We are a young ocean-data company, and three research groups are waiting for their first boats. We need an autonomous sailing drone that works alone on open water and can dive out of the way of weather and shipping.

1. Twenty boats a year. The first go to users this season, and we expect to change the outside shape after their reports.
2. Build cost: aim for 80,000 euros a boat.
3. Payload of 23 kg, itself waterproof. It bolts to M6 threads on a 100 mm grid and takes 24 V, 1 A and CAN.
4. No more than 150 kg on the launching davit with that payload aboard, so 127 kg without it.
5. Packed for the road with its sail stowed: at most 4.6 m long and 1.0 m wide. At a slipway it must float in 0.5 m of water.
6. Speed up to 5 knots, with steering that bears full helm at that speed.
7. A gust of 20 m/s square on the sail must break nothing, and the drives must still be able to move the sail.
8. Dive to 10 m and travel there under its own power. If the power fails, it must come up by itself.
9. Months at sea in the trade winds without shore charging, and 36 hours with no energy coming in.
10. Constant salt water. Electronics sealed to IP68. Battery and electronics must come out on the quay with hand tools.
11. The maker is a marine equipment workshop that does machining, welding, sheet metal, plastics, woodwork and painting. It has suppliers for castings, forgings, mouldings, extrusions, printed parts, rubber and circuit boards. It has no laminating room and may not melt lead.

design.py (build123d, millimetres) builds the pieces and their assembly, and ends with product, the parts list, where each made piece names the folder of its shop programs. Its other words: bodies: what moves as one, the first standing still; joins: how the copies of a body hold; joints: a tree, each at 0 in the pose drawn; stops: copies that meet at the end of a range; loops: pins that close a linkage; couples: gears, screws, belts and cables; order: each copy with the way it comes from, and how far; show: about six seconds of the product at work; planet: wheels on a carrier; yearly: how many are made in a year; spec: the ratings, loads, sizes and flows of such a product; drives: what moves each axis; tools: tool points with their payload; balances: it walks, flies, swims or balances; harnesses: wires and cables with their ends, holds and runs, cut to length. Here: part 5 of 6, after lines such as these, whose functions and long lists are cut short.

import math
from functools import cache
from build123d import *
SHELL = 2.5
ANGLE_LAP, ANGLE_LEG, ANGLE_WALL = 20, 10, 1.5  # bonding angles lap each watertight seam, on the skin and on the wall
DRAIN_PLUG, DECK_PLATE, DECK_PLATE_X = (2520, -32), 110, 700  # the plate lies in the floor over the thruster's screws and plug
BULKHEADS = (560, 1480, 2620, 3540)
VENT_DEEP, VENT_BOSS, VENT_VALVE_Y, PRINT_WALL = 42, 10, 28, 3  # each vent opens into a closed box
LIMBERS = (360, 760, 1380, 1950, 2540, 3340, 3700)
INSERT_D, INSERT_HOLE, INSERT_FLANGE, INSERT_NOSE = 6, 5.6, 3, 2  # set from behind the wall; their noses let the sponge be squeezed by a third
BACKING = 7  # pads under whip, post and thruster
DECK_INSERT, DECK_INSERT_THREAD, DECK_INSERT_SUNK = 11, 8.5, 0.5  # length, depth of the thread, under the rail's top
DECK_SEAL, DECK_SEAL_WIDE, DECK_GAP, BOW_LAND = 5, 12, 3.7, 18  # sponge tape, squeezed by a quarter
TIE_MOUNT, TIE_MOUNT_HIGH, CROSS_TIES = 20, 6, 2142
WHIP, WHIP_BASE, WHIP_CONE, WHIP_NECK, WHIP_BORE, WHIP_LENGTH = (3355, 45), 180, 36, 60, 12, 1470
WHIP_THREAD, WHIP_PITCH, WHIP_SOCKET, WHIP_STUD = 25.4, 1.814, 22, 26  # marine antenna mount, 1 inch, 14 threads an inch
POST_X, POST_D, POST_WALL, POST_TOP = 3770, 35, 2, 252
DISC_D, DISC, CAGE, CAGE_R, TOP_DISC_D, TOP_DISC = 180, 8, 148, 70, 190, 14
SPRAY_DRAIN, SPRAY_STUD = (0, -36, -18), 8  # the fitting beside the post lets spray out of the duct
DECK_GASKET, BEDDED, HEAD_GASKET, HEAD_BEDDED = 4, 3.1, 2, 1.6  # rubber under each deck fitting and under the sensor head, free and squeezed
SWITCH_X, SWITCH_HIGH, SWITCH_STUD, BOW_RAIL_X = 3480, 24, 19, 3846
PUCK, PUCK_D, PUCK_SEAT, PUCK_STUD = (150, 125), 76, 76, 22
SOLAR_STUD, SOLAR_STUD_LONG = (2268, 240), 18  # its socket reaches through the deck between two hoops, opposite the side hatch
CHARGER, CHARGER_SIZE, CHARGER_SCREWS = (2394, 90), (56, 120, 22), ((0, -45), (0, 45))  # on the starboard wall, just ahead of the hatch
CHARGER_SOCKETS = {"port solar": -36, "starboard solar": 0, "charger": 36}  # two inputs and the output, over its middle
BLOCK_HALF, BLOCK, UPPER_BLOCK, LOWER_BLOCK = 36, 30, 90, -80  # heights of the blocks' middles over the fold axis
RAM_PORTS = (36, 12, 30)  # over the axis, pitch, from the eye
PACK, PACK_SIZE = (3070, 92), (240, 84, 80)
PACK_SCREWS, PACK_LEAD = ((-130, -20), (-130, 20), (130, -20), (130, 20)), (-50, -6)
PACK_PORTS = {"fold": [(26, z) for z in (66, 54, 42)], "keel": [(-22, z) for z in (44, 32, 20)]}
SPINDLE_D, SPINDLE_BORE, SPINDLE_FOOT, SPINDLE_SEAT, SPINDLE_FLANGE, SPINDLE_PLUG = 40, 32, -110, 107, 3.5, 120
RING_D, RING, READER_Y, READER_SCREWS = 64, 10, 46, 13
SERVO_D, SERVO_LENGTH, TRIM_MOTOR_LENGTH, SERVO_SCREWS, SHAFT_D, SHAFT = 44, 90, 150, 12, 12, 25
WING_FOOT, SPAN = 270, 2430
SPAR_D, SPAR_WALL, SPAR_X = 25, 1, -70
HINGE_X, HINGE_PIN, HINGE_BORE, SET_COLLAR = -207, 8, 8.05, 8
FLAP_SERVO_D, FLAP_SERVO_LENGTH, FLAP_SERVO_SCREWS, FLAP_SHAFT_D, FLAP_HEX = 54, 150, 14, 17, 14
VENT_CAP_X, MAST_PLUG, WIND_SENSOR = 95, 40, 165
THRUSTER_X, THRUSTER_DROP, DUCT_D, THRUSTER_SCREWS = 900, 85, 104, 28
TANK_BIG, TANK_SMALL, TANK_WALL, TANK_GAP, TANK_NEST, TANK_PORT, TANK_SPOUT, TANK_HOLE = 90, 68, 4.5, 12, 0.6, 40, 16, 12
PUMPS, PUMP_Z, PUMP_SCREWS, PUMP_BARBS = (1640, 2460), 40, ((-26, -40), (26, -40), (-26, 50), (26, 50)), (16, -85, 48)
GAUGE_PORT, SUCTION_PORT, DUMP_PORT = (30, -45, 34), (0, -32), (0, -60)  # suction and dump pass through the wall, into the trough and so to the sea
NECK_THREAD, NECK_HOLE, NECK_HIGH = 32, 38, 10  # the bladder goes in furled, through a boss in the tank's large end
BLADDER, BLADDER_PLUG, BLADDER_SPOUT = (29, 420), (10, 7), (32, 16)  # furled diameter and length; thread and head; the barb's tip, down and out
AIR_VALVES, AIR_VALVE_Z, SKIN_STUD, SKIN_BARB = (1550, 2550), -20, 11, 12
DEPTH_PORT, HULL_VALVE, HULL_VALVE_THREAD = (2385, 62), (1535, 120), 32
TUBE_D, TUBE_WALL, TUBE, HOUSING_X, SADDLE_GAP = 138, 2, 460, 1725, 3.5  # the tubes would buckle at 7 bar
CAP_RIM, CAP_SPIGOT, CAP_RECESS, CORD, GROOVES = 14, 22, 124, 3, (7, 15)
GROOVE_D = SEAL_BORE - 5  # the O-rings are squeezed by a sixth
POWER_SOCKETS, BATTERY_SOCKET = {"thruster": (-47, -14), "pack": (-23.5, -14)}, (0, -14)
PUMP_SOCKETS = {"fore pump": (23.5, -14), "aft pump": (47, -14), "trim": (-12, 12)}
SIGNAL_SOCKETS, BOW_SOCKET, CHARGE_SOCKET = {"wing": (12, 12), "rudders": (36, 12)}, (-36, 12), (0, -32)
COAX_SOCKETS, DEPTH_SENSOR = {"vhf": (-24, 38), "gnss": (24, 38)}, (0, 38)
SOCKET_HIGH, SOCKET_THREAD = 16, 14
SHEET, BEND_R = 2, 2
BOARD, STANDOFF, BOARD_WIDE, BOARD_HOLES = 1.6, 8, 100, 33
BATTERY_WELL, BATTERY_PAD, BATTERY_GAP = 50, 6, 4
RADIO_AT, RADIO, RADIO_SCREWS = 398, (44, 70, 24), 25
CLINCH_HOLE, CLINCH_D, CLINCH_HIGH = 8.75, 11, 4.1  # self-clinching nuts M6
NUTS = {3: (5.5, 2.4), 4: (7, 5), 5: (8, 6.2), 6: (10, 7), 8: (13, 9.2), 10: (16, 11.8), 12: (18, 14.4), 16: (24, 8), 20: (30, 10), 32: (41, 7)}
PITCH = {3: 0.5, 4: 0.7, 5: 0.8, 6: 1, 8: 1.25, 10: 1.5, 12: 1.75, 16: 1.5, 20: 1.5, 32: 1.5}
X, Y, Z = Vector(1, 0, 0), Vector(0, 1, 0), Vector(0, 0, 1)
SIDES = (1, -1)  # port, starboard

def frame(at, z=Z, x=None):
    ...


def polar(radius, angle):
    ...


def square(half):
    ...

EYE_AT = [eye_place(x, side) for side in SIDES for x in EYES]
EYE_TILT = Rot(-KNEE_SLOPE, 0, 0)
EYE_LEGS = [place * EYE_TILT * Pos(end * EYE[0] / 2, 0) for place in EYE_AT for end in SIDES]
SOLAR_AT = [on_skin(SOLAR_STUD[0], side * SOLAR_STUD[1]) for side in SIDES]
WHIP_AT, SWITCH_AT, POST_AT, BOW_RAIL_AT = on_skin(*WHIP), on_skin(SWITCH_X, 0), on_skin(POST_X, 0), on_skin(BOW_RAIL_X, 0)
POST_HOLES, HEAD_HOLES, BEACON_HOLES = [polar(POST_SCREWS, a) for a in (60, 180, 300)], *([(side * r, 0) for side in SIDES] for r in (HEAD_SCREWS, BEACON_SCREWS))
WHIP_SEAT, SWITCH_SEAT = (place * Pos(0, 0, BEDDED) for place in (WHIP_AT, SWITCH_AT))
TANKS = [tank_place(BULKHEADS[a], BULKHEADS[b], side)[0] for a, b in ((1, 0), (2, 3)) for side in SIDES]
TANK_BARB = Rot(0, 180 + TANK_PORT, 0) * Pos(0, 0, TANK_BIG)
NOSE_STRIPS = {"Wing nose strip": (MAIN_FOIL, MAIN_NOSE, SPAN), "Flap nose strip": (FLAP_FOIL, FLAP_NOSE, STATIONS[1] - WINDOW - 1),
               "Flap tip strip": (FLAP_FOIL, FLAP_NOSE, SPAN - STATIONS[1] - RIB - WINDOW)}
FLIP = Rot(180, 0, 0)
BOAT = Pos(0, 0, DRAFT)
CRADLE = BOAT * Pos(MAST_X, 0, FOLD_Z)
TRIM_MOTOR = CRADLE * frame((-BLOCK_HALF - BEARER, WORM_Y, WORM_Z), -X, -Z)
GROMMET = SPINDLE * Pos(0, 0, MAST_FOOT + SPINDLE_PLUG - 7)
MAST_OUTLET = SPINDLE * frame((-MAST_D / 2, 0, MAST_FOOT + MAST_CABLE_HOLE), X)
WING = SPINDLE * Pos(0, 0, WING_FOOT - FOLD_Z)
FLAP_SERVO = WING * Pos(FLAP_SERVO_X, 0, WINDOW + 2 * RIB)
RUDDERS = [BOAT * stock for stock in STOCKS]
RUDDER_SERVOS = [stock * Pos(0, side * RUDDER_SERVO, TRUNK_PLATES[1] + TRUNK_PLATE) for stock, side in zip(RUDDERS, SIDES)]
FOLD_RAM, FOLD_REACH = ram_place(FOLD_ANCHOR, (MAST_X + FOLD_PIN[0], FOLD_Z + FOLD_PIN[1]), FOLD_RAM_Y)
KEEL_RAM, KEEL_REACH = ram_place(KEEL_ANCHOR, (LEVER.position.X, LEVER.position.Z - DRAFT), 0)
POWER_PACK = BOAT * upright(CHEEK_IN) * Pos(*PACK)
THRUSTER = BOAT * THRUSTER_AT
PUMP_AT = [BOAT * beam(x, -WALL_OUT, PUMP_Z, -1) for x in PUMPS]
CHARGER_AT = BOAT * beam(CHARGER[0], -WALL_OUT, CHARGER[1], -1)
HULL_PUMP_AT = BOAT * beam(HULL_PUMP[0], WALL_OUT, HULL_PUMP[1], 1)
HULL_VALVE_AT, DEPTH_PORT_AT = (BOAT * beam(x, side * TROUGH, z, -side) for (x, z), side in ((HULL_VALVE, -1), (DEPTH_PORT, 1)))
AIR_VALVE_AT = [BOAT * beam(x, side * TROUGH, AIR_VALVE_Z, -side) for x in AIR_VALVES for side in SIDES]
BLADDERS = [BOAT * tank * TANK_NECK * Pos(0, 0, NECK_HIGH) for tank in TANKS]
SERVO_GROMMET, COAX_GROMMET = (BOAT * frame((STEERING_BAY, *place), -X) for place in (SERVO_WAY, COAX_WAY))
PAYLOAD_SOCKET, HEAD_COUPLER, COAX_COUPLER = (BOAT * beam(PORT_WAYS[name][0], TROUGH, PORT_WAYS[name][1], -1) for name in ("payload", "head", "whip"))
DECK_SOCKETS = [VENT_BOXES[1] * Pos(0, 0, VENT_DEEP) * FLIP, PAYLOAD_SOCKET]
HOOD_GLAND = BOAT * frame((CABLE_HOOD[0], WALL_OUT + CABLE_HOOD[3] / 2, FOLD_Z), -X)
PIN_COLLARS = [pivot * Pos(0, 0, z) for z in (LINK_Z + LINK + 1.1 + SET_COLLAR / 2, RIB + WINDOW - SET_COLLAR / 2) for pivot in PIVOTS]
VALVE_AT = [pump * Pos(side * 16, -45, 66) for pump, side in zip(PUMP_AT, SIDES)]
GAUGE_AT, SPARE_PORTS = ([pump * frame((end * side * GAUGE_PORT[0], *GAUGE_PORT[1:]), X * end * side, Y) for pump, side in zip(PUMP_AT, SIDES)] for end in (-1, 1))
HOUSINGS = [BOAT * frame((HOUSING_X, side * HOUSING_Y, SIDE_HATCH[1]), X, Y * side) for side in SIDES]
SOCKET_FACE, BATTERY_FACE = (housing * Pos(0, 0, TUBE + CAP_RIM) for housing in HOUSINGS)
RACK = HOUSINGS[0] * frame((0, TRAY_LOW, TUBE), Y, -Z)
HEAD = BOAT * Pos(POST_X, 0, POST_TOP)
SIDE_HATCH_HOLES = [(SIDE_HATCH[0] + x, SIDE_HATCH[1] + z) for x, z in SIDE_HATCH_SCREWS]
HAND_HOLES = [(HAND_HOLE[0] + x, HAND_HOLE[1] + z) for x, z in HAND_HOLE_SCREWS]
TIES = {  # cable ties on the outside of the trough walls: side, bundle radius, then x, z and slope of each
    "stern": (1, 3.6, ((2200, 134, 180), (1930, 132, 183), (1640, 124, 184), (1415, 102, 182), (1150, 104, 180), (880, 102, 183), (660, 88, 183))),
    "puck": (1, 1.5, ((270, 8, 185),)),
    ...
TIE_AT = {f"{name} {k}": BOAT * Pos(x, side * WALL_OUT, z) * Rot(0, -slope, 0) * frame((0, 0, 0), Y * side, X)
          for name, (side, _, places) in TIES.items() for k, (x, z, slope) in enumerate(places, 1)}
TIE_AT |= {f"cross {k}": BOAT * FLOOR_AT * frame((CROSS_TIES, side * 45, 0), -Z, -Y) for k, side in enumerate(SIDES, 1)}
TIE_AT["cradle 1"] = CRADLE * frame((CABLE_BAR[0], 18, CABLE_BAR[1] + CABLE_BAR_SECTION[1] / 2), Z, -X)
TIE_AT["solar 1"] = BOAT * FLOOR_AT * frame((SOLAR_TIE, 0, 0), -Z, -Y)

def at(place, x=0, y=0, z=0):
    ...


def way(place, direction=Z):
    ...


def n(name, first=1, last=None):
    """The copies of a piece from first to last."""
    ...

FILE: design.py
# ---- Wiring
# BAT     battery, 25.9 V, 30 A fuse: to the drive board by the battery cable. Under sail the boat draws 1.15 A, which a sunny day makes good; a charge bridges 40 hours with no sun.
#         The run plug in the starboard vent is the main switch: it closes the battery manager's RUN loop. A 4 A charger plugs in in its place.
# SOLAR   two deck laminates, 90 Wp each, 18 V 5 A: each by its own cable to its own input of the solar charger
# CHARGE  solar charger, 29 V, 4 A, fused at 5 A: by a branch of the charge cable to the battery manager's charge port.
#         It runs only while the RUN loop is closed, so it never adds to the shore charger, and it leaves the open deck socket dead.
# +24V    F1, 2 A, on with the battery: converter, sensor head, and the stop switch, which feeds the coil of K1
# PAYLOAD F10, 1.5 A, on with the battery: the socket in the payload bay, with CAN
# +5V     converter, 3 A: navigation board and radio; from it 3.3 V, 0.3 A, for processor, compass and depth sensor
#         The beacon on the post has its own cells, GNSS and satellite modem, and no cable: it reports as soon as it is out of the water, also with the battery flat.
# DRIVE   behind contactor K1, 30 A. The stop switch or the processor drops it; the dump valves then open and the boat comes up.
#   thruster        9 A    F2, 15 A    own controller on CAN       thruster cable
#   fold and keel   6 A    F3, 10 A    power pack on CAN, which reads the rams' stroke sensors and works the holding valves; bow harness
#   hull pump       5 A    F3 too      on CAN, with the bilge's level probe; the power pack's cable loops through it, and the two never run together
#   rudder servos   2.4 A  F4, 3 A     own controllers on CAN; the cable loops through the port one
#   flap servo      2.6 A  F5, 4 A     on CAN, in one chain with the trim encoder and the wind sensor; the wing unplugs at the encoder
#   trim motor      4 A    F9, 5 A     bridge U3
#   ballast pumps   2.5 A each, F7 and F8, 4 A, bridges U1 and U2; dump valves 0.3 A each, F6, Q2 and Q3; tank gauges 4 to 20 mA
# Each plug takes one round cable; where a cable branches, the splice is moulded in polyurethane.
# Outside the housings all cables have water-blocked polyurethane jackets, and all plugs are subsea types for 30 m: an O-ring seals the face,
# and the back is potted onto the jacket once the cable is threaded. Each finished plug is tried wet at 3 bar.
# The leads at the housings are long enough to be unplugged with the housing drawn into the trough.
def bus(rail):
    return rail, "GND", "CANH", "CANL"


PINS = {
    "battery": ("GND", "GND", "BAT", "BAT"), "thruster": ("GND", "CANH", "CANL", "THRUSTER"), "pack": ("GND", "CANH", "CANL", "PACK"),
    "fore pump": ("FORE_A", "FORE_B", "VALVES", "FORE_VALVE", "FORE_TANK"), "aft pump": ("AFT_A", "AFT_B", "VALVES", "AFT_VALVE", "AFT_TANK"),
    "bow": (*bus("+24V"), "PAYLOAD", "STOP"), "trim": ("TRIM_A", "TRIM_B"), "wing": bus("FLAP"), "rudders": bus("RUDDERS"),
    "ribbon": ("+5V", "+5V", "+5V", "GND", "CANH", "CANL", "GND", "GND", "BAT_SENSE", "DRIVE_SENSE", "FORE_SENSE", "AFT_SENSE", "TRIM_IN1", "TRIM_IN2", "ENABLE", "TRIM_LOAD",
               "FORE_SHUT", "AFT_SHUT", "FORE_IN1", "FORE_IN2", "FORE_LOAD", "AFT_LOAD", "AFT_IN1", "AFT_IN2", "GND", "GND"),
    "radio": ("+5V", "+5V", "TX", "RX", "GND", "GND"), "depth": ("+3V3", "SDA", "SCL", "GND"), "charge": ("CHARGE", "GND", "RUN_OUT", "RUN_IN"),
    "port solar": ("PORT_SOLAR", "GND"), "starboard solar": ("STARBOARD_SOLAR", "GND")}
PLUGS = {name: f"J{k}" for k, name in enumerate(list(PINS)[:10], 1)}  # on the drive board

SOCKETS = {name: (f"{piece}-{k}", SOCKET_FACE * Pos(*place), plug) for piece, places, plug in (
    ("Power socket", POWER_SOCKETS, "M12 power 4"), ("Battery socket", {"battery": BATTERY_SOCKET}, "M12 power 4"), ("Pump socket", PUMP_SOCKETS, "M12 5"),
    ("Signal socket", SIGNAL_SOCKETS, "M12 4"), ("Bow socket", {"bow": BOW_SOCKET}, "M12 8"),
    ("Coax socket", COAX_SOCKETS, "SMA"), ("Depth sensor", {"depth": DEPTH_SENSOR}, None)) for k, (name, place) in enumerate(places.items(), 1)}
SOCKETS |= {"cells": ("Battery socket-2", BATTERY_FACE, "M12 power 4"), "charge": ("Signal socket-3", BATTERY_FACE * Pos(*CHARGE_SOCKET), "M12 4")}
COLOURS = ("brown", "blue", "white", "black", "grey", "pink", "violet", "orange")
CAN_CABLE, FINE_CAN_CABLE, COAX = "4x0.34 robot cable", "4x0.25 robot cable", {"kind": "RG316 coax", "d": 2.6}
WET_COAX = {**COAX, "kind": "water-blocked RG316 coax with polyurethane jacket"}


def end(copy, by, place, **more):
    return {"on": copy, "by": by, "at": at(place), "out": way(place), "row": way(place, X), **more}


def lead(copy, place):
    """A unit's own potted cable."""
    return end(copy, "lead", place)


def subsea(kind, back="moulded"):
    return f"{kind} subsea plug with O-ring, {back} in polyurethane, rated for lasting immersion to thirty metres"


def plugged(copy, place, kind="M8 4", **more):
    return end(copy, subsea(kind, "potted"), place, fitted_in_place=True, keyed="numbered sleeves", **more)


def splice(x, y, z, along):
    return {"by": "splice", "at": at(BOAT, x, y, z), "along": list(along)}


def plug(name):
    copy, place, kind = SOCKETS[name]
    return plugged(copy, place * Pos(0, 0, SOCKET_HIGH), kind)


def pigtail(name, count):
    copy, place, _ = SOCKETS[name]
    back = place * Pos(0, 0, -SOCKET_THREAD) * FLIP
    return end(copy, "lead", back, pins={str(k + 1): at(back, *polar(3 * (count > 1), 360 * k / count)) for k in range(count)})


def outlet(length=SERVO_LENGTH):
    return frame((SERVO_D / 2, 0, length - 9), X)


def core_amps(net, amps):
    return 0.05 if net.startswith("CAN") else amps


def cable(kind, start, to, nets, amps, pins=range(1, 9)):
    """The nets leave from these pins, and arrive from pin 1 on."""
    return {"kind": kind, "from": start, "to": to, "cores": [[net, str(pin), str(k + 1), COLOURS[k], core_amps(net, amps)] for k, (net, pin) in enumerate(zip(nets, pins))]}


def branch(kind, name, to, pins, amps):
    """From so many cores of a cable's splice to a unit."""
    return cable(kind, f"{name} splice", to, [PINS[name][pin - 1] for pin in pins], amps, pins)


def ties(*names, radius=None, **more):
    return {key: {"tie": f"Tie mount-{k}", "at": at(place, z=TIE_MOUNT_HIGH + (radius or TIES[key[:-2]][1])), "along": way(place, X), **more}
            for k, (key, place) in enumerate(TIE_AT.items(), 1) if key[:-2] in names}


def tied(name):
    """A run through all ties of that name, with a little slack between them."""
    keys = list(ties(name))
    return keys[:1] + [step for a, b in zip(keys, keys[1:]) for step in (round((TIE_AT[a].position - TIE_AT[b].position).length) + 1, b)]


def points(place, *spots):
    return [at(place, *spot) for spot in spots]


def jumper(name, after, a, b, length, via=(), **conductors):
    cover = {"cover": "braid"} if "wires" in conductors and length > 150 else {}
    return {"name": name, "after": after, "ends": {"a": a, "b": b}, "runs": [{"via": ["a", length, *via, "b"], **cover}], **conductors}


def wires(name, size, amps):
    return [[net, f"a.{k}", f"b.{k}", f"{size} {COLOURS[k - 1]} silicone", core_amps(net, amps)] for k, net in enumerate(PINS[name], 1)]


def single(**kind):
    return [{**kind, "from": "a", "to": "b"}]


def header(board, reference, **more):
    return {"board": f"{board} board-1", "ref": reference, "keyed": "numbered sleeves", **more}


def radio_plug(kind, y):
    return end("Radio-1", kind, RACK * frame((RADIO_AT - RADIO[0] / 2, y, SHEET + 16), -X, Y), keyed="numbered sleeves")


def ram_lines(name, k, ram, length, bow):
    """Two hoses and the lead of the stroke sensor, side by side in a bight ahead of the power pack."""
    over, pitch, along = RAM_PORTS
    hose = ("fitting", single(kind="hydraulic microbore hose DN2, 630 bar", d=5))
    kinds = {"push hose": hose, "pull hose": hose, "sensor lead": ("lead", single(kind="3x0.14 sensor cable", d=3.6, amps=0.02))}
    return [jumper(f"{name.title()} {line}", "Trunnion-1", end("Power pack-1", by, POWER_PACK * frame((PACK_SIZE[0] / 2, *port), X)),
                   end(f"Ram barrel-{k}", by, BOAT * ram * frame((over, step * pitch, along), -Z)), length, points(BOAT, (bow[0], bow[1] + step * pitch, bow[2])), cables=kind)
            for (line, (by, kind)), port, step in zip(kinds.items(), PACK_PORTS[name], (-1, 0, 1))]


def ballast_hose(k, barb, length, via):
    pitch, low, out = PUMP_BARBS
    pump = (k + 1) // 2
    return jumper(f"Ballast hose {k}", "@tank 4", end(f"Ballast pump-{pump}", "fitting", PUMP_AT[pump - 1] * frame((barb * pitch, low, out), -Y)),
                  end(f"Tank bladder-{k}", "fitting", BLADDERS[k - 1] * frame((BLADDER_SPOUT[0], 0, BLADDER_SPOUT[1]), X)), length, points(BOAT, *via), cables=single(kind="PU hose, bore 8", d=10))


def wall_hose(name, after, fitting, place, to, length, via):
    return jumper(name, after, end(fitting, "fitting", place * Pos(0, 0, -SKIN_STUD - SKIN_BARB) * FLIP), to, length, points(BOAT, *via), cables=single(kind="PU hose, bore 2.5", d=4))


def air_hose(k):
    barb = end(f"Tank barb-{k}", "fitting", BOAT * TANKS[k - 1] * TANK_BARB * Pos(0, 0, TANK_SPOUT))
    return wall_hose(f"Air hose {k}", "@tank 4", f"Air valve-{k}", AIR_VALVE_AT[k - 1], barb, 190, [(AIR_VALVES[k > 2], SIDES[(k - 1) % 2] * 150, 45)])


def pump_ends(name, k):
    side = SIDES[k - 1]
    return {name: plug(name), f"{name} motor": plugged(f"Ballast pump-{k}", PUMP_AT[k - 1] * frame((side * 24, -70, 18), -Y)),
            f"{name} valve": plugged(f"Dump valve-{k}", VALVE_AT[k - 1] * frame((0, -14, 34), -Y)),
            f"{name} gauge": plugged(f"Tank gauge-{k}", GAUGE_AT[k - 1] * frame((-10, 0, 30), -X)), f"{name} splice": splice(*PUMP_SPLICES[k - 1], X * -side)}


def charger_plug(name, kind="M12 power 4"):
    return plugged("Solar charger-1", CHARGER_AT * Pos(0, CHARGER_SOCKETS[name], CHARGER_SIZE[2] + SOCKET_HIGH), kind)


def solar_ends(side, k):
    return {f"{side} laminate": plugged(f"{side.title()} solar laminate-1", BOAT * SOLAR_AT[k - 1] * Pos(0, 0, -SOLAR_STUD_LONG) * FLIP, "M12 power 4"), f"{side} input": charger_plug(f"{side} solar")}


def solar_cable(side):
    return cable("2x0.75 cable", f"{side} laminate", f"{side} input", PINS[f"{side} solar"], 5)


def reader_plug(y, **more):
    return plugged("Encoder reader-1", CRADLE * frame((-18, y, LOWER_BLOCK + BLOCK / 2 + 6), -X), **more)


def flap_servo_plug(y):
    return plugged("Flap servo-1", FLAP_SERVO * Pos(0, y, FLAP_SERVO_LENGTH))


ON_THE_BENCH = {"after": "Crank sleeve-1"}  # before the cradle is closed
PUMP_SPLICES = ((1745, -112, -104), (2392, -128, -112))
PUMP_BRANCHES = {"fore pump": (85, 115, 165), "aft pump": (110, 150, 200)}


HARNESSES = [
    # Inside the housings
    *[jumper(f"{name.capitalize()} pigtail", "Radio screw-1", pigtail(name, len(PINS[name])), header("Drive", PLUGS[name]), length, wires=wires(name, size, amps))
      for name, size, amps, length in (("battery", "2.5 mm2", 11, 62), ("thruster", "1.5 mm2", 9, 64), ("pack", "1.5 mm2", 6, 64), ("fore pump", "AWG22", 2.5, 180), ("aft pump", "AWG22", 2.5, 220),
                                       ("bow", "AWG24", 1.5, 185), ("trim", "AWG20", 4, 255), ("wing", "AWG22", 2.6, 80), ("rudders", "AWG22", 2.4, 80))],
    *[jumper(f"{name.upper()} pigtail", "Radio screw-1", pigtail(name, 1), radio_plug("SMA", -x), 380, cables=single(**COAX)) for name, (x, _) in COAX_SOCKETS.items()],
    jumper("Depth lead", "Radio screw-1", pigtail("depth", 4), header("Navigation", "J3"), 325, wires=wires("depth", "AWG28", 0.01)),
    jumper("Radio lead", "Radio screw-1", header("Navigation", "J2"), radio_plug("JST GH 6", 0), 70, wires=wires("radio", "AWG26", 0.5)),
    jumper("Board ribbon", "Radio screw-1", header("Drive", PLUGS["ribbon"], exit=[-1, 0, 0]), header("Navigation", "J1", exit=[1, 0, 0]), 40, cables=single(kind="ribbon 26-way", amps=0.5)),
    jumper("Cell lead", "Battery-1", pigtail("cells", 4), end("Battery-1", "Mega-Fit 2x2", HOUSINGS[1] * Pos(40, 0, TUBE - CAP_SPIGOT - BATTERY_WELL)), 110,
           points(HOUSINGS[1], (0, 35, TUBE - 32)), wires=wires("battery", "2.5 mm2", 11)),
    jumper("Charge lead", "Battery-1", pigtail("charge", 4), end("Battery-1", "Micro-Fit 2x2", HOUSINGS[1] * Pos(-40, 0, TUBE - CAP_SPIGOT - BATTERY_WELL)), 110, wires=wires("charge", "AWG20", 4)),
    # Oil, water and air
    *ram_lines("fold", 1, FOLD_RAM, 170, (3255, -8, 84)), *ram_lines("keel", 2, KEEL_RAM, 275, (3275, 24, 5)),
    ballast_hose(1, 1, 505, ((1656, -82, -124), (1656, 82, -124), (1575, 170, -96))), ballast_hose(2, -1, 195, ((1582, -160, -102),)),
    ballast_hose(3, -1, 525, ((2444, -82, -140), (2444, 82, -140), (2525, 170, -100))), ballast_hose(4, 1, 195, ((2518, -160, -102),)),
    *[air_hose(k) for k in range(1, 5)],
    wall_hose("Depth hose", "@wing", "Depth port-1", DEPTH_PORT_AT, end("Depth sensor-1", "fitting", SOCKETS["depth"][1] * Pos(0, 0, SOCKET_HIGH)), 260, ((2385, 160, 62), (2320, 175, 66))),
    # In the hull, which is flooded in a dive
    {"name": "Hull pump", "after": "@wing", "ends": {"pack": plug("pack"), "pump": plugged("Hull pump-1", HULL_PUMP_AT * Pos(0, 0, 60), "M12 power 4")},
     "runs": [["pack", 350, *points(BOAT, (2350, 150, 40), (2400, 215, -10)), "pump"]], "cables": [cable("4x1.5 cable", "pack", "pump", PINS["pack"], 6)]},
    {"name": "Stern", "after": "@wing",
     "ends": {"rudders": plug("rudders"), "gnss": plug("gnss"), "port servo": plugged("Servo-1", RUDDER_SERVOS[0] * Rot(0, 0, 180) * outlet()),
              "antenna": plugged("Antenna puck-1", BOAT * Pos(*PUCK, PUCK_SEAT - PUCK_STUD) * FLIP, "SMA")},
     "holds": {**ties("stern", "puck"), **{name.lower(): {"by": f"{name}-1", "at": at(place), "along": way(place)} for name, place in (("Servo grommet", SERVO_GROMMET), ("Coax grommet", COAX_GROMMET))}},
     "runs": [["rudders", 280, *points(BOAT, (2320, 145, 90)), *tied("stern"), 157, *points(BOAT, (560, 102, 81)), "servo grommet", 250, *points(BOAT, (430, 100, 76), (365, 110, 45)), "port servo"],
              ["gnss", 260, *points(BOAT, (2295, 140, 102)), "stern 1"],
              ["stern 7", 155, *points(BOAT, (560, 93, 88)), "coax grommet", 265, *points(BOAT, (430, 91, 80)), "puck 1", 170, *points(BOAT, (198, 125, 0)), "antenna"]],
     "cables": [cable(CAN_CABLE, "rudders", "port servo", PINS["rudders"], 2.4), {**WET_COAX, "from": "gnss", "to": "antenna"}]},
    jumper("Rudder link", "@wing", *(plugged(f"Servo-{k}", servo * Rot(0, 0, 180) * outlet(18)) for k, servo in enumerate(RUDDER_SERVOS, 1)), 480,
           points(BOAT, (LIMBERS[0], 82, -66), (LIMBERS[0], -82, -66)), cables=[cable(CAN_CABLE, "a", "b", PINS["rudders"], 1.2)]),
    {"name": "Thruster", "after": "@wing", "holds": ties("thruster"),
     "ends": {"thruster": plug("thruster"), "motor": plugged("Thruster-1", THRUSTER * FLIP * Pos(0, 0, SHELL + BACKING), "M12 power 4", exit=[0, 1, 0])},
     "runs": [["thruster", 290, *points(BOAT, (2335, 102, -35)), *tied("thruster"), 260, *points(BOAT, (THRUSTER_X + 40, 112, -92), (THRUSTER_X, 82, -92)), "motor"]],
     "cables": [cable("4x1.5 cable", "thruster", "motor", PINS["thruster"], 9)]},
    {"name": "Mast", "after": "@wing",
     "ends": {"trim": plug("trim"), "wing": plug("wing"), "motor": plugged("Trim motor-1", TRIM_MOTOR * outlet(TRIM_MOTOR_LENGTH)), "encoder": reader_plug(READER_Y + 3, **ON_THE_BENCH)},
     "holds": {**ties("mast"), **ties("cradle", radius=TIES["mast"][1], **ON_THE_BENCH), "gland": {"by": "Hood gland-1", "at": at(HOOD_GLAND, z=6.5), "along": [1, 0, 0]}},
     "runs": [["trim", 350, *points(BOAT, (2380, 185, 90)), "mast 1", 115, "gland", 315, *points(CRADLE, (-40, 116, 0), (0, 86, 0), (0, 52, 0)), "cradle 1", 165, "motor"],
              ["wing", 340, *points(BOAT, (2385, 205, 85)), "mast 1"], ["cradle 1", 120, *points(CRADLE, (-88, 38, -30)), "encoder"]],
     "cables": [cable("2x0.5 robot cable", "trim", "motor", PINS["trim"], 4), cable(CAN_CABLE, "wing", "encoder", PINS["wing"], 2.6)]},
    {"name": "Wing", "after": "@wing", "ends": {"encoder": reader_plug(READER_Y - 10), "flap servo": flap_servo_plug(-9)},
     "holds": {"spindle": {"by": "Spindle grommet-1", "at": at(GROMMET), "along": [0, 0, 1]}},
     "runs": [["encoder", 545, *points(CRADLE, (-76, 28, -88), (-66, 16, -132), (-32, 4, -158), (0, 0, -115), (0, 0, 100)), "spindle", 390, *points(MAST_OUTLET, (0, 0, 2)), "flap servo"]],
     "cables": [cable(CAN_CABLE, "encoder", "flap servo", PINS["wing"], 2.6)]},
    jumper("Wind", "@wing", flap_servo_plug(9), plugged("Wind sensor-1", WING * Pos(0, 0, SPAN + MAST_PLUG - SOCKET_THREAD) * FLIP), 2230,
           points(MAST_OUTLET, (0, 0, 2)), cables=[cable(FINE_CAN_CABLE, "a", "b", PINS["wing"], 0.05)]),
    {"name": "Bow", "after": "@electronics",
     "ends": {"pack": plugged("Hull pump-1", HULL_PUMP_AT * frame((-26, 90, 30), -X), "M12 power 4"), "bow": plug("bow"), "vhf": plug("vhf"), "pump": plugged("Power pack-1", POWER_PACK * Pos(*PACK_LEAD) * FLIP, "M12 power 4"),
              "whip": plugged("Coax coupler-1", COAX_COUPLER * Pos(0, 0, -SOCKET_THREAD) * FLIP, "SMA"), "stop": plugged("Stop switch-1", BOAT * SWITCH_SEAT * Pos(0, 0, -SWITCH_STUD) * FLIP),
              "head": plugged("Head coupler-1", HEAD_COUPLER * Pos(0, 0, -SOCKET_THREAD) * FLIP, "M12 4"), "payload": lead("Deck socket-2", PAYLOAD_SOCKET * Pos(0, 0, -SOCKET_THREAD) * FLIP),
              "bow splice": splice(3350, 96, 62, X)},
     "holds": ties("bow", "deck", "post"),
     "runs": [["bow", 360, *points(BOAT, (2370, 165, 125)), *tied("bow"), 180, *points(BOAT, (2985, 152, 95)), "pump"], ["pack", 255, *points(BOAT, (BULKHEADS[2], 100, 94)), "bow 2"],
              ["vhf", 360, *points(BOAT, (2350, 140, 145)), "bow 1"], ["bow 3", 224, *tied("deck"), 73, "bow splice"], ["deck 2", 90, "whip"],
              ["bow splice", 252, *points(BOAT, (3540, 95, 74)), "post 1", 165, *points(BOAT, (3655, 160, 62)), "head"],
              ["bow splice", 380, *points(BOAT, (SWITCH_X + 20, 82, 30), (SWITCH_X + 20, 25, -15)), "stop"], ["bow splice", 85, "payload"]],
     "cables": [cable("4x1.5 cable", "pack", "pump", PINS["pack"], 6), cable("6x0.25 cable", "bow", "bow splice", PINS["bow"], 1.5), {**WET_COAX, "from": "vhf", "to": "whip"},
                branch(FINE_CAN_CABLE, "bow", "head", (1, 2, 3, 4), 0.4), branch("2x0.25 cable", "bow", "stop", (1, 6), 0.1), branch(FINE_CAN_CABLE, "bow", "payload", (5, 2, 3, 4), 1)]},
    # The leads of head, whip and stop switch let the foredeck hatch be lifted 150 mm, and are then unplugged under it.
    jumper("Head", "Deck seal-1", lead("Sensor head-1", HEAD * Pos(0, 0, DISC + HEAD_BEDDED) * FLIP), end("Head coupler-1", subsea("M12 4"), HEAD_COUPLER * Pos(0, 0, SOCKET_HIGH)), 420,
           points(BOAT, (POST_X, 0, 200), (POST_X, 0, 80), (POST_X - 40, -20, 10), (POST_X - 90, -45, 40)), cables=[cable(FINE_CAN_CABLE, "a", "b", bus("+24V"), 0.4)]),
    jumper("Whip", "@foredeck", lead("Whip-1", BOAT * WHIP_SEAT * Pos(0, 0, WHIP_BASE + WHIP_SOCKET) * FLIP), end("Coax coupler-1", subsea("SMA"), COAX_COUPLER * Pos(0, 0, SOCKET_HIGH)), 500,
           points(BOAT * WHIP_AT, (0, 0, 100), (0, 0, -17)) + points(BOAT, (WHIP[0] + 20, -10, 20)), cables=single(**WET_COAX)),
    {"name": "Charge", "after": "@wing", "holds": ties("charge", after="@starboard wall"),
     "ends": {"charge": plug("charge"), "socket": lead("Deck socket-1", DECK_SOCKETS[0] * Pos(0, 0, -SOCKET_THREAD) * FLIP),
              "charger": charger_plug("charger", "M12 4"), "charge splice": splice(2100, -95, 133, X)},
     "runs": [["socket", 287, *points(BOAT, (1830, -170, 135)), "charge 1", 101, "charge splice", 101, "charge 2", 290, *points(BOAT, (2325, -135, 100)), "charge"],
              ["charge 2", 270, *points(BOAT, (2300, -170, 128), (2370, -205, 120)), "charger"]],
     "cables": [cable("4x0.5 cable", "charge", "charge splice", PINS["charge"], 4), branch("4x0.5 cable", "charge", "socket", (1, 2, 3, 4), 4), branch("3x0.5 cable", "charge", "charger", (1, 2, 4), 4)]},
    {"name": "Port solar", "after": "@wing", "ends": solar_ends("port", 1), "holds": ties("solar", radius=3),
     "runs": [["port laminate", 415, *points(BOAT, (2285, 212, 0), (2315, 195, -85), (2346, 82, -134)), "solar 1", 380, *points(BOAT, (2346, -82, -134), (2370, -170, -85), (2385, -212, 10)), "port input"]],
     "cables": [solar_cable("port")]},
    {"name": "Starboard solar", "after": "@wing", "ends": solar_ends("starboard", 2),
     "runs": [["starboard laminate", 220, *points(BOAT, (2290, -205, 50), (2370, -215, 75)), "starboard input"]], "cables": [solar_cable("starboard")]},
    {"name": "Starboard", "after": "@wing", "ends": {"battery": plug("battery"), "cells": plug("cells"), **pump_ends("aft pump", 1), **pump_ends("fore pump", 2)},
     "holds": {**ties("cross", radius=8), **ties("aft pump")},
     "runs": [["battery", 340, *points(BOAT, (2345, 190, -60), (2340, 82, -130)), "cross 1", 91, "cross 2", 350, *points(BOAT, (2340, -82, -130), (2345, -190, -60)), "cells"],
              *[[name, 340, *points(BOAT, (2325, y, -80), (2340, 82, -130)), "cross 1"] for name, y in (("fore pump", 190), ("aft pump", 205))],
              ["cross 2", 120, *points(BOAT, (2340, -82, -130)), "fore pump splice"], ["cross 2", 170, *points(BOAT, (2340, -82, -130)), *tied("aft pump"), 61, "aft pump splice"],
              *[[f"{name} splice", length, f"{name} {unit_name}"] for name, lengths in PUMP_BRANCHES.items() for unit_name, length in zip(("motor", "valve", "gauge"), lengths)]],
     "cables": [cable("4x2.5 cable", "battery", "cells", PINS["battery"], 11), *[line for name in PUMP_BRANCHES for line in (
         cable("5x0.5 cable", name, f"{name} splice", PINS[name], 2.5), branch("2x0.5 cable", name, f"{name} motor", (1, 2), 2.5),
         branch("2x0.25 cable", name, f"{name} valve", (3, 4), 0.3), branch("2x0.25 cable", name, f"{name} gauge", (3, 5), 0.02))]]},
]


def made(material, finish, *names):
    return {name: {"folder": name.lower().replace(" ", "_"), "material": material, "finish": finish} for name in names}


def thread(male, d, start, end, pitch=None):
    return {"male": male, "d": d, "pitch": pitch or PITCH[d], "from": list(start), "to": list(end)}


def stud(d, length, pitch=None):
    return [thread(True, d, (0, 0, 0), (0, 0, -length), pitch)]


def sockets(d, points, depth):
    return [thread(False, d, (x, y, 0), (x, y, depth)) for x, y in points]


def unit(name, material, finish, grams, threads=()):
    return {"bought": name, "material": material, "finish": finish, "grams": grams, **({"threads": threads} if threads else {})}


def bush(size, grams):
    return unit(f"flanged plain bush {size}, plastic, underwater grade", WET_BEARING, "dark grey plastic", grams)


ALLOY, STAINLESS, ACETAL = "aluminium 6061-T6", "stainless steel 316", "acetal (POM)"
WET_BEARING = "PPS with fibres and solid lubricant"
DAMS = ("Stern dam", "Keel dam", "Fore dam")
BULKHEAD_NAMES = ("Steering bulkhead", "Aft bulkhead", "Mast bulkhead", "Fore bulkhead")
STERN_BULKHEADS, HOOP_NAMES = ("Stern bulkhead", "Blind bulkhead"), [f"Hoop {letter}" for letter in "ABCDEFGHJKLMNPQRSTUVWXYZ"]
ANGLES = ("deck", "bilge", "aft", "fore")
STOP = "magnetic reed stop switch 24 V 0.5 A with screw-in magnet key, IP68, M20 stud"
RAM = "stainless hydraulic cylinder 32/16 x 220, double acting, 120 bar, rod seal and scraper, bronze bushes in both eyes, with built-in magnetostrictive stroke sensor"
SERVO = "underwater servo actuator 24 V 1.2 A, 15 N m, 250:1, absolute encoder, shaft seal, 10 mm hexagon output, CAN in and out"
LARGE_SERVO = "underwater servo actuator 24 V 2.5 A, 60 N m, 90 N m peak, 800:1, holding brake, slip clutch, absolute encoder, shaft seal, 14 mm hexagon output, CAN in and out"
TRIM_GEAR_MOTOR = "underwater planetary gear motor 24 V 4 A, 48 rpm, 14 N m, shaft seal, 12 mm shaft with cross hole"
DUCTED = "flooded brushless thruster 24 V 9 A, 60 N, 3000 rpm, with propeller, potted CAN controller and a socket in its foot"
ENCODER = "sealed magnetic encoder ring and reader 64, bore 40, absolute, 24 V, CAN in and out"
INSPECTION = "screw-in deck plate 4 inch, with O-ring"
FASTENERS = {  # screws in tapped metal get a medium thread locker
    "TAPPING 4.2x13": ("Cap screw",), "TAPPING 4.2x22": ("Post screw",),
    "EPDM-faced washer 6.4 x 18 x 1.6": ("Cheek washer", "Saddle washer", "Eye washer"), "EPDM-faced washer 5.3 x 15 x 1.6": ("Pump washer", "Charger washer"), "bonded seal M8, 8.7 x 14 x 1, nitrile, 400 bar": ("Case seal",),
    "large washer ISO 7093, 5.3 x 15 x 1.2": ("Trunk washer",), "large washer ISO 7093, 6.4 x 18 x 1.6": ("Rail washer",), "ISO7089 M20": ("Keel pin washer",),
    "thick washer DIN 7349, 8.4 x 21 x 4": ("Crank pin washer",), "thick washer DIN 7349, 10.5 x 25 x 4": ("Bulb pin washer",), "thick washer DIN 7349, 13 x 30 x 6": ("Ram pin washer",),
    "ISO7380 M3x6": ("Board screw",), "ISO7380 M3x8": ("Cover screw",), "ISO7380 M4x8": ("Tray screw", "Radio screw"), "ISO7380 M4x10": ("Hatch screw",),
    "ISO7380 M4x14": ("Tray disc screw", "Deck screw"), "ISO7380 M4x16": ("Motor screw",), "ISO7380 M4x20": ("Rudder servo screw",), "ISO7380 M5x12": ("Anchor screw", "Pack screw"),
    "ISO7380 M5x14": ("Payload screw", "Pump screw", "Trunnion screw", "Beacon screw", "Charger screw"), "ISO7380 M5x16": ("Flap servo screw",), "ISO7380 M5x20": ("Lower disc screw",), "ISO7380 M5x25": ("Top disc screw", "Trunk screw"),
    "ISO7380 M6x10": ("Mast screw", "Strap screw"), "ISO7380 M6x12": ("Cheek screw", "Hub screw"), "ISO7380 M6x16": ("Saddle screw",),
    "ISO7380 M8x14": ("Bulb anode screw",), "ISO7380 M8x16": ("Crank pin screw",), "ISO7380 M8x20": ("Anode screw",),
    "ISO4762 M3x16": ("Reader screw",), "ISO4762 M5x30": ("Tiller screw",), "ISO4762 M6x20": ("Cradle screw", "Thruster screw"),
    "ISO4762 M8x16": ("Stop screw",), "ISO4762 M8x20": ("Case screw",), "ISO4762 M8x30": ("Bearer screw",), "ISO4762 M12x110": ("Bulb bolt",),
    "ISO4026 M4x5": ("Collar set screw",), "ISO4026 M4x10": ("Ring set screw",), "ISO4026 M4x16": ("Anchor set screw",), "ISO4026 M5x6": ("Crank set screw",),
    "ISO2338 4x20": ("Worm pin",), "ISO2338 4x40": ("Rudder dowel",), "ISO2338 5x20": ("Gear dowel",), "ISO2338 5x24": ("Cradle dowel",), "ISO2338 6x12": ("Anchor dowel",),
    "ISO4032 M3": ("Standoff nut",), "ISO10511 M4": ("Tray disc nut",), "ISO7040 M5": ("Payload nut", "Trunk nut"), "ISO7040 M6": ("Rail nut", "Eye nut"), "ISO7040 M8": ("Case nut",),
    "ISO7040 M10": ("Bulb pin nut",), "ISO7040 M12": ("Ram pin nut", "Bulb nut"), "ISO4035 M10": ("Coupler nut", "Fitting nut"), "ISO4035 M16x1.5": ("Socket nut",),
    "ISO4035 M20x1.5": ("Deck nut", "Keel pin nut", "Sea port nut", "Drain nut"), "ROD M8x185": ("Case rod",)}

PIECES = {
    **made("ASA", "white plastic", "Port shell", "Starboard shell", "Aft strip", "Fore strip", "Foredeck hatch",
           "Port wing skin", "Starboard wing skin", "Port flap skin", "Starboard flap skin", *NOSE_STRIPS, "Wing rib", "Tip rib", "Flap rib", "Vent cap", "Top disc", "Mast liner", "Hinge patch"),
    **made("ASA", "#c3c79f plastic", "Port wall", "Starboard wall", "Trough floor", "Side hatch", "Port hatch rail", "Starboard hatch rail",
           *STERN_BULKHEADS, *BULKHEAD_NAMES, *HOOP_NAMES, *DAMS, "Hatch beam", "Steering cover", "Wall strap", "Seam strap", "Trunnion cover", "Tray disc"),
    **made("ASA", "#dcd2b8 plastic", "Vent plate"),
    **made("PA12", "#f5c81e paint", "Bow cap"),
    **made("PA12", "#e2323c paint", "Stern cap"),
    **made("PA12", "#ece8d8 paint", "Rudder"),
    **made("PA12", "black plastic", "Rudder trunk", "Post foot", "Bow frame", "Stern frame", "Thruster pad", "Whip pad", "Post pad", "Vent box", "Cable hood", "Eye knee"),
    **made("PA12", "white paint", "Servo cover", "Lower disc"),
    **made("HDPE", "#e6e6dc plastic", "Ballast tank"),
    **made("foam", "#d9c27a foam", "Side float", "Floor float", "Tray float", "Bow float", "Nose float"),  # rigid PVC foam, good for 10 bar
    **made("foam", "black foam", "Hatch gasket", "Pack gasket", "Large tank pad", "Small tank pad", "Battery pad"),
    **made("rubber EPDM", "white rubber", "Deck gasket", "Post gasket", "Head gasket"),  # 40 Shore A
    **made(ALLOY, "black anodised aluminium", "Cheek", "Port cradle plate", "Starboard cradle plate", "Upper block", "Lower block", "Worm bearer", "Cable bar",
           "Foot gear", "Cap strap", "Trunk doubler", "Post", "Cage rod", "Keel case", "Keel fin", "Tie bar", "Anchor flange", "Tiller", "Housing tube", "Blank cap", "Battery cap", "Socket cap"),
    **made(ALLOY, "anodised aluminium", "Mast", "Mast plug", "Flap spar", "Wing hinge rib", "Servo rib", "Flap hinge rib", "Foot link", "Upper link", "Servo crank", "Flap crank"),
    **made("aluminium 5052-H32", "anodised aluminium", "Payload tray", "Board tray"),
    **made(STAINLESS, "stainless steel", "Lifting eye", "Bow rail", "Trunnion", "Anchor bar", "Crank pin", "Worm", "Hinge pin", "Flap rod", "Rudder stock", "Rudder rod",
           "Spindle", "Stop collar", "Keel pin", "Ram pin", "Bulb pin", "Hanger", "Tie boss"),  # the bars are cold drawn, yield 310 MPa
    **made(ACETAL, "white plastic", "Hinge gear", "Keel bush"),
    **made(ALLOY, "white paint", "Whip base"),
    **made(ACETAL, "black plastic", "Keel ram sleeve", "Long ram sleeve", "Short ram sleeve", "Crank sleeve", "Stock sleeve", "Saddle", "Collar"),
    **made("phosphor bronze", "bronze", "Worm wheel"),
    **made("cast iron", "dark grey paint", "Bulb half"),
    **made("mild steel S235", "dark grey paint", "Hanger block"),
    **made("FR4", "green", "Drive board", "Navigation board"),
    **{name: {"bought": size, "material": STAINLESS, "finish": "stainless steel"} for size, names in FASTENERS.items() for name in names},
    **{f"{side} {seam} angle": {"bought": f"extruded ASA angle {ANGLE_LAP} x {ANGLE_LEG} x {ANGLE_WALL}, cut to the {side.lower()} {seam} seam", "material": "ASA", "finish": "white plastic"}
       for side in ("Port", "Starboard") for seam in ANGLES},
    "Deck seal": {"bought": f"self-adhesive closed-cell EPDM sponge tape {DECK_SEAL_WIDE} x {DECK_SEAL}", "material": "foam", "finish": "black foam"},
    "Hatch insert": unit("reverse-headed heat-set insert M4, knurl 6 for a 5.6 hole, closed end, A4", STAINLESS, "stainless steel", 2, [thread(False, 4, (0, 0, INSERT_NOSE), (0, 0, INSERT_NOSE - 7.5))]),
    "Deck insert": unit("heat-set insert M4 x 11, knurl 6 for a 5.6 hole, closed end, A4", STAINLESS, "stainless steel", 1.3, [thread(False, 4, (0, 0, 0), (0, 0, -DECK_INSERT_THREAD))]),
    "Clinch nut": unit("self-clinching nut M6, for 2 mm sheet", STAINLESS, "stainless steel", 3, [thread(False, 6, (0, 0, 1.4), (0, 0, -CLINCH_HIGH))]),
    "Vent valve": unit("float air vent valve M16 x 1.5, bore 12: passes air both ways, shuts against water from outside", "PP", "black plastic", 30, stud(16, VENT_BOSS)),
    "Blank plug": unit("screw plug M16 x 1.5 with O-ring", "PA6-GF30", "black plastic", 4, stud(16, 10)),
    "Hood gland": unit("cable gland M20 x 1.5, IP68, with a seal for two cables of 5 mm", "PA6", "black plastic", 12, stud(20, 9)),
    "Drain plug": unit("garboard drain M20 x 1.5 with face seal and screw plug", "PA6-GF30", "white plastic", 14, stud(20, 15)),
    "Deck plate": unit(INSPECTION, "ASA", "white plastic", 35, [thread(False, DECK_PLATE - 10, (0, 0, 3), (0, 0, -8), 3)]),
    "Deck plate lid": unit(INSPECTION, "ASA", "white plastic", 55, [thread(True, DECK_PLATE - 10, (0, 0, 3), (0, 0, -7), 3)]),
    "Deck socket": unit("subsea M12 bulkhead socket, 4 pins, 4 A, IP68 to 30 m, with face seal and potted cable", STAINLESS, "stainless steel", 25, [*stud(16, SOCKET_THREAD), thread(True, 12, (0, 0, 6), (0, 0, SOCKET_HIGH), 1)]),
    "Run plug": unit("moulded M12 shorting plug, pins 3 and 4 bridged, IP68 to 30 m", "PA6-GF30", "black plastic", 10, [thread(False, 12, (0, 0, SOCKET_HIGH - 9), (0, 0, SOCKET_HIGH), 1)]),
    "Sealing cap": unit("M12 sealing cap with O-ring", "PA6-GF30", "black plastic", 3, [thread(False, 12, (0, 0, SOCKET_HIGH - 9), (0, 0, SOCKET_HIGH), 1)]),
    "Coax coupler": unit("subsea SMA bulkhead feed-through, IP68 to 30 m, with face seal", STAINLESS, "stainless steel", 12, stud(10, SOCKET_THREAD)),
    "Head coupler": unit("subsea M12 bulkhead feed-through, 4 pins, IP68 to 30 m, with face seal", STAINLESS, "stainless steel", 25, stud(16, SOCKET_THREAD)),
    "Relief valve": unit("pressure relief valve M10 with face seal and vacuum test port, opens at 0.35 bar", "aluminium", "black anodised aluminium", 8, stud(10, SOCKET_THREAD)),
    "Plug anode": unit("zinc plug anode M10 with face seal", "zinc", "zinc", 55, stud(10, 10)),
    "Tank gauge": unit("submersible pressure transmitter 0 to 4 bar absolute, 4 to 20 mA, M16 x 1.5", STAINLESS, "stainless steel", 60, stud(16, 10)),
    "Air valve": unit("flush bulkhead tyre valve M10 with face seal, cap and hose barb", STAINLESS, "stainless steel", 14, stud(10, SKIN_STUD)),
    "Depth port": unit("skin fitting M10 with face seal and hose barb", STAINLESS, "stainless steel", 14, stud(10, SKIN_STUD)),
    "Dump outlet": unit("skin fitting M16 x 1.5 with face seal, bore 10", STAINLESS, "stainless steel", 25, stud(16, SOCKET_THREAD)),
    "Hull valve": unit("two-way pressure and vacuum relief valve M32 x 1.5 with face seal, for sea water, opens at 0.05 bar", "PP", "black plastic", 45, stud(HULL_VALVE_THREAD, SOCKET_THREAD)),
    "Hull valve nut": unit("lock nut M32 x 1.5", "PP", "black plastic", 5, sockets(HULL_VALVE_THREAD, [(0, 0)], NUTS[HULL_VALVE_THREAD][1])),
    "Snorkel": unit("float air vent valve on a riser, M16 x 1.5 with face seal, bore 12: passes air both ways, shuts against water from outside", "PP", "black plastic", 45, stud(16, DISC)),
    "Spray drain": unit("duckbill drain valve M10 with face seal, lets water out only", "PP", "white plastic", 6, stud(10, SPRAY_STUD)),
    "Set collar": unit("set collar DIN 705 A 8 x 16 x 8, A4", STAINLESS, "stainless steel", 9, [thread(False, 4, (0, 8, 0), (0, HINGE_PIN / 2, 0))]),
    "Tolerance ring": unit("corrugated tolerance ring 40 x 42 x 30, slips at 120 N m", "stainless steel 301", "stainless steel", 12),
    "Servo grommet": unit("rubber sealing grommet 12 x 5.4", "rubber EPDM", "black rubber", 1),
    "Coax grommet": unit("rubber sealing grommet 12 x 2.5", "rubber EPDM", "black rubber", 1),
    "Rail seal": unit("rubber sealing washer 5.8 x 14 x 4", "rubber EPDM", "black rubber", 0.6),
    "O-ring": {"bought": f"ORING {GROOVE_D:g}x{CORD}", "material": "rubber NBR"},
    "Magnet key": unit(STOP, "PA6-GF30", "black plastic", 20, stud(12, 10)),
    "Fold bush": bush("25 x 28 x 11.5, flange 35", 2.8),

    "Mast bush": bush("40 x 44 x 30, flange 52", 13.2),
    "Worm bush": bush("16 x 18 x 12, flange 24", 1.2),
    "Stock bush": bush("16 x 18 x 12, flange 24", 1.2),
    "Tip bush": bush("12 x 14 x 9, flange 20", 0.8),
    "Link bush": bush("8 x 10 x 7.5, flange 15", 0.5),
    "Rod bush": unit("plain sleeve bush 6 x 8 x 3, plastic, underwater grade", WET_BEARING, "dark grey plastic", 0.1),
    "Flap rod bush": unit("plain sleeve bush 8 x 10 x 5, PTFE on bronze", "bronze", "bronze", 1),
    "Lever bush": unit("plain sleeve bush 16 x 18 x 20, plastic, underwater grade", WET_BEARING, "dark grey plastic", 1.5),
    "Flap rod screw": unit("shoulder screw 8 x 6, M6, A4", STAINLESS, "stainless steel", 8, stud(6, 11)),
    "Tie bush": unit("plain sleeve bush 10 x 12 x 10, plastic, underwater grade", WET_BEARING, "dark grey plastic", 0.5),
    "Rod screw": unit("shoulder screw 6 x 4, M5, A4", STAINLESS, "stainless steel", 4, stud(5, 8)),
    "Tie screw": unit("shoulder screw 10 x 12, M8, A4", STAINLESS, "stainless steel", 20, stud(8, 13)),
    "Spindle grommet": unit("split rubber cable grommet 36, with holes of 5, 8 and 8", "rubber EPDM", "black rubber", 13),
    "Mast grommet": unit("split rubber cable grommet 16 x 12", "rubber EPDM", "black rubber", 0.6),
    "Screw bush": unit("insulating shoulder washer M6, 8 x 3.5, flange 12 x 1", "PEEK", "#c8b894 plastic", 0.2),
    "Spar plug": unit(f"vented plug for tube {SPAR_D} x {SPAR_WALL}", "ASA", "white plastic", 4),
    "Tie mount": unit("cable tie mount 20 x 20", "ABS", "black plastic", 1),
    "Standoff": unit("hexagon standoff M3 x 8 with a 6 mm stud", "brass", "nickel", 1.8, [*stud(3, 6), thread(False, 3, (0, 0, STANDOFF), (0, 0, STANDOFF - 6))]),
    "Anode": unit("zinc disc anode 36 x 10", "zinc", "zinc", 65),
    "Ram barrel": unit(RAM, STAINLESS, "stainless steel", 1500),
    "Ram rod": unit(RAM, STAINLESS, "chrome", 650),
    "Power pack": unit("submersible hydraulic power pack 24 V 6 A, 0.4 l/min, two circuits with load-holding and relief valves set to 90 bar, CAN", "aluminium", "black anodised aluminium", 2600),
    "Hull pump": unit("submersible reversible impeller pump 24 V 5 A, 30 l/min, with shut-off valve, strainer foot, level probe, M20 port with face seal, CAN in and out", "PPS-GF40", "dark grey plastic", 950, stud(20, 17, 1.5)),
    "Trim motor": unit(TRIM_GEAR_MOTOR, "aluminium", "black anodised aluminium", 950, sockets(4, square(SERVO_SCREWS), 10)),
    "Trim motor shaft": unit(TRIM_GEAR_MOTOR, STAINLESS, "stainless steel", 40),
    "Servo": unit(SERVO, "aluminium", "black anodised aluminium", 450, sockets(4, square(SERVO_SCREWS), 10)),
    "Servo shaft": unit(SERVO, STAINLESS, "stainless steel", 30),
    "Flap servo": unit(LARGE_SERVO, "aluminium", "black anodised aluminium", 1300, sockets(5, square(FLAP_SERVO_SCREWS), 12.5)),
    "Flap servo shaft": unit(LARGE_SERVO, STAINLESS, "stainless steel", 70),
    "Encoder ring": unit(ENCODER, "stainless steel", "black plastic", 120, [thread(False, 4, (RING_D / 2, 0, RING / 2), (SPINDLE_D / 2, 0, RING / 2))]),
    "Encoder reader": unit(ENCODER, "PBT-GF30", "dark grey plastic", 20),
    "Thruster": unit(DUCTED, "PC", "black plastic", 420, sockets(6, [(side * THRUSTER_SCREWS, 0) for side in SIDES], 14)),
    "Propeller": unit(DUCTED, "PC", "black plastic", 60),
    "Ballast pump": unit("submersible reversible seawater gear pump 24 V 2.5 A, 6 l/min, with bypass set to 2.5 bar, holding valve, two 8 mm barbs, and suction and dump ports in its foot", "PPS-GF40", "dark grey plastic", 850,
                         sockets(5, PUMP_SCREWS, 9.5) + [thread(False, 16, (side * 16, -45, 66), (side * 16, -45, 55)) for side in SIDES] + sockets(16, [SUCTION_PORT, DUMP_PORT], 11)
                         + [thread(False, 16, *((side * x, *GAUGE_PORT[1:]) for x in (GAUGE_PORT[0], GAUGE_PORT[0] - 11))) for side in SIDES]),
    "Dump valve": unit("potted cartridge solenoid valve 24 V 0.3 A, normally open, with a check valve in its outlet, M16 x 1.5", STAINLESS, "black plastic", 130, stud(16, 10)),
    "Strainer": unit("skin fitting with flat suction strainer, M16 x 1.5, face seal, 0.3 mm mesh", STAINLESS, "stainless steel", 35, stud(16, SOCKET_THREAD)),
    "Tank barb": unit("spin-weld barb for a 4 mm hose", "HDPE", "white plastic", 2),
    "Tank neck": unit("spin-weld boss M32 x 1.5", "HDPE", "white plastic", 9, [thread(False, NECK_THREAD, (0, 0, NECK_HIGH), (0, 0, -TANK_WALL))]),
    "Tank bladder": unit("butyl accumulator bladder 8 l, 160 x 420, on a PP plug M32 x 1.5 with perforated dip tube, face seal and swivel 8 mm barb", "PP", "black rubber", 260, stud(NECK_THREAD, BLADDER_PLUG[0])),
    "Battery": unit("lithium-ion battery pack 7S 25.9 V 46 Ah, with BMS protection, 30 A fuse and thermistor", "PVC", "#2a5fa8 plastic", 7400),
    **{f"{side} solar laminate": unit(f"light flexible solar laminate 90 Wp, 18 V 5 A, cut to the {side.lower()} deck, white ETFE face, self-adhesive PET back, with blocking and bypass diodes, "
                                      "IP68 to 30 m, subsea M12 power socket in an M16 stud at its back", "PET", "white plastic", 760, [thread(True, 16, place.position, (place * Pos(0, 0, -SOLAR_STUD_LONG)).position)])
       for side, place in zip(("Port", "Starboard"), SOLAR_AT)},
    "Solar charger": unit("potted MPPT boost charge controller, two inputs 18 V 6 A, output CC-CV 29 V 4 A with 5 A fuse and reverse blocking, enable input, IP68 to 30 m, subsea M12 sockets",
                          "aluminium", "black anodised aluminium", 260, sockets(5, CHARGER_SCREWS, 9.5)),
    "Solar nut": unit("lock nut M16 x 1.5", "PA6-GF30", "black plastic", 3, sockets(16, [(0, 0)], NUTS[16][1])),
    "Battery socket": unit("subsea M12 power bulkhead socket, L-coded, 4 pins, 16 A, IP68 to 30 m, with face seal and leads", STAINLESS, "stainless steel", 30, stud(16, SOCKET_THREAD)),
    "Power socket": unit("subsea M12 power bulkhead socket, T-coded, 4 pins, 12 A, IP68 to 30 m, with face seal and leads", STAINLESS, "stainless steel", 30, stud(16, SOCKET_THREAD)),
    "Pump socket": unit("subsea M12 bulkhead socket, B-coded, 5 pins, 4 A, IP68 to 30 m, with face seal and leads", STAINLESS, "stainless steel", 25, stud(16, SOCKET_THREAD)),
    "Signal socket": unit("subsea M12 bulkhead socket, A-coded, 4 pins, 4 A, IP68 to 30 m, with face seal and leads", STAINLESS, "stainless steel", 25, stud(16, SOCKET_THREAD)),
    "Bow socket": unit("subsea M12 bulkhead socket, 8 pins, 2 A, IP68 to 30 m, with face seal and leads", STAINLESS, "stainless steel", 25, stud(16, SOCKET_THREAD)),
    "Coax socket": unit("subsea SMA bulkhead socket, IP68 to 30 m, with face seal and pigtail", STAINLESS, "stainless steel", 12, stud(10, SOCKET_THREAD)),
    "Depth sensor": unit("pressure sensor 0 to 3 bar, I2C, 3.3 V, M10 bulkhead with face seal and hose barb", "aluminium", "#b0281e paint", 8, stud(10, SOCKET_THREAD)),
    "Radio": unit("satellite modem, GNSS receiver and VHF data radio module, 5 V 1 A, UART", "aluminium", "aluminium", 130, sockets(4, [(0, side * RADIO_SCREWS) for side in SIDES], 8)),
    "Whip": unit("marine VHF whip antenna 1.5 m, 1 inch 14 TPI ferrule, sealed, with a potted 0.5 m lead and moulded subsea SMA plug", "glass fibre", "black plastic", 350, [thread(False, WHIP_THREAD, (0, 0, 0), (0, 0, WHIP_SOCKET), WHIP_PITCH)]),
    "Antenna puck": unit("GNSS and satellite puck antenna, IP68 to 30 m, M20 stud with subsea SMA socket", "ASA", "white plastic", 110, stud(20, PUCK_STUD, 1.5)),
    "Stop switch": unit(STOP, "PA6-GF30", "black plastic", 80, [*stud(20, SWITCH_STUD, 1.5), thread(False, 12, (0, 0, SWITCH_HIGH), (0, 0, SWITCH_HIGH - 12))]),
    "Sensor head": unit("all-round camera and navigation light head with its own recorder, 24 V 0.4 A, IP68 to 30 m, CAN, with potted lead", "PC", "#3a2430 plastic", 750, sockets(5, HEAD_HOLES, 14)),
    "Beacon": unit("self-contained submersible recovery beacon: GNSS, two-way satellite link, own antennas and a year's own supply, wakes at the surface", "PC", "#3a2430 plastic", 220, sockets(5, BEACON_HOLES, 10)),
    "Wind sensor": unit("ultrasonic wind sensor 24 V 20 mA, IP68, CAN, M16 stud", "PA6-GF30", "black plastic", 160, stud(16, 14)),
}
PIECES["Whip base"]["threads"] = [thread(True, 20, (0, 0, -3), (0, 0, -WHIP_STUD), 1.5), thread(True, WHIP_THREAD, (0, 0, WHIP_BASE + 4), (0, 0, WHIP_BASE + 20), WHIP_PITCH)]


def put(copies, direction=None, travel=30, **more):
    return {"put": [copies] if isinstance(copies, str) else copies, **({} if direction is None else {"from": list(direction), "travel": travel}), **more}


def group(name, *steps):
    return {"group": name, "steps": list(steps)}


def both(name, count, head=1, travel=30):
    """Fasteners that go in across the boat, so many on each side."""
    return [put(n(name, 1, count), Y * head, travel), put(n(name, count + 1, 2 * count), Y * -head, travel)]


def path(place, *moves):
    return [way(place, move) for move in moves]


def rod_steps(rod, k, direction, bushes="Rod bush"):
    return [group(f"bushed {rod}", put(rod), put(n(bushes, 2 * k - 1, 2 * k), direction)), put(f"@bushed {rod}", direction)]


TANK_BULKHEADS, INSERTS = (("Aft bulkhead", "Steering bulkhead"), ("Mast bulkhead", "Fore bulkhead")), len(SIDE_HATCH_HOLES + HAND_HOLES)
TIE_SUPPORTS = {"Port wall-1": Y, "Starboard wall-1": -Y, "Trough floor-1": -Z, "Cable bar-1": Z}


def mounts(support):
    return [f"Tie mount-{k}" for k, place in enumerate(TIE_AT.values(), 1) if Vector(way(place)).dot(TIE_SUPPORTS[support]) > 0.9]


def steering_steps(k):
    stock, side = RUDDERS[k - 1], SIDES[k - 1]
    down = way(stock, -Z)
    return [group(f"steering {k}", put(n("Rudder trunk", k)),
                  put(n("Stock bush", 2 * k - 1), path=path(stock, Z * 12, X * 50)), put(n("Stock bush", 2 * k), path=path(stock, Z * -12, X * 50)),
                  put(n("Servo", k) + n("Servo shaft", k), way(stock)), put(n("Rudder servo screw", 4 * k - 3, 4 * k), down),
                  put(n("Servo crank", k), down), put(n("Crank set screw", k), -X), put(n("Stock sleeve", k), X, 50), put(n("Tiller", k), X, 50),
                  put(n("Trunk nut", 4 * k - 3, 4 * k), Y * side)),
            put(n("Trunk doubler", k), Y * side), put(f"@steering {k}", Y * side), *(put(n(name, 4 * k - 3, 4 * k), Y * -side) for name in ("Trunk washer", "Trunk screw")),
            *rod_steps(f"Rudder rod-{k}", k, down), put(n("Rod screw", k) + n("Rod screw", k + 2), down)]


def tank_steps(k):
    side, big, small = (k - 1) % 2 + 1, *TANK_BULKHEADS[k > 2]
    end = X if k < 3 else -X
    return [group(f"tank {k}", put(n("Ballast tank", k)), put(n("Tank barb", k), way(TANKS[k - 1] * TANK_BARB), 40), put(n("Tank neck", k), way(BLADDERS[k - 1])),
                  put(n("Tank bladder", k), way(BLADDERS[k - 1]), BLADDER[1] + 30), put(n("Large tank pad", k), end, 100), put(n(big, side), end, 80),
                  put(n("Small tank pad", k), -end, 80), put(n(small, side), -end, 60)),
            put(f"@tank {k}", Y * SIDES[side - 1], 60)]


def wall_steps(k):
    out = Y * SIDES[k - 1]
    return [put(n("Hatch insert", (k - 1) * INSERTS + 1, k * INSERTS), out), put(n("Hatch gasket", k) + n("Wall strap", k) + n("Seam strap", k), -out),
            put(n("Air valve", k) + n("Air valve", k + 2), -out), put(n("Fitting nut", k) + n("Fitting nut", k + 2), out),
            group(f"vent {k}", put(n("Vent box", k)), put(n("Vent valve", k), X), put(("Blank plug-1", "Deck socket-1")[k - 1], -out, 50)), put(f"@vent {k}", out), *steering_steps(k)]


def eye_steps(k):
    up = Vector(way(EYE_AT[k - 1] * EYE_TILT))
    pair = lambda name, first=0: n(name, first + 2 * k - 1, first + 2 * k)
    return [put(n("Eye knee", k), -up), group(f"eye {k}", put(n("Lifting eye", k)), put(pair("Eye nut"), -up), put(pair("Eye washer"), -up)), put(f"@eye {k}", up),
            *(put(pair(name, len(EYE_LEGS)), path=[list(up * -15), *path(EYE_AT[k - 1], Z * -45, Y * -100)]) for name in ("Eye washer", "Eye nut"))]


def solar_steps(side, k):
    return [put(f"{side} solar laminate-1", way(SOLAR_AT[k - 1])), put(n("Solar nut", k), way(SOLAR_AT[k - 1], -Z))]


def hinge_steps(k):
    """One station: pins, gears, link and collars, stacked on the ribs under it."""
    pair = lambda name: n(name, k) + n(name, k + 2)
    link, gear = (("Foot link-1", "Foot gear"), ("Upper link-1", "Hinge gear"))[k - 1]
    return [put(pair("Hinge pin"), Z), put(n("Gear dowel", 2 * k - 1, 2 * k) + n("Gear dowel", 2 * k + 3, 2 * k + 4), Z), put(n(gear, 1), Z, 130), put(n(gear, 2), Z, 130),
            group(f"link {k}", put(link), put(n("Link bush", 4 * k - 3, 4 * k - 2), Z), put(n("Link bush", 4 * k - 1, 4 * k), -Z)),
            put(f"@link {k}", Z, 60),
            *[step for c in (k, k + 2, k + 4, k + 6) for step in (put(n("Set collar", c), Z, 40), put(n("Collar set screw", c), way(PIN_COLLARS[c - 1], Y)))]]


def cap_steps(cap, ring, direction):
    return [put(cap), put(n("O-ring", ring), direction), put(n("O-ring", ring + 1), direction)]


def mounting_steps(k):
    inboard = Y * -SIDES[k - 1]
    straps = [step for c, side in enumerate(SIDES, 2 * k - 1) for step in (
        put(n("Cap strap", c), way(HOUSINGS[k - 1], Y * side)), put(n("Strap screw", 2 * c - 1, 2 * c), way(HOUSINGS[k - 1], Y * side)))]
    return [*straps, put(n("Plug anode", k) + n("Relief valve", k), -X),
            put(n("Saddle", 2 * k - 1, 2 * k), inboard), put(n("Side hatch", k), inboard), *(put(n(name, 2 * k - 1, 2 * k), inboard) for name in ("Saddle washer", "Saddle screw"))]
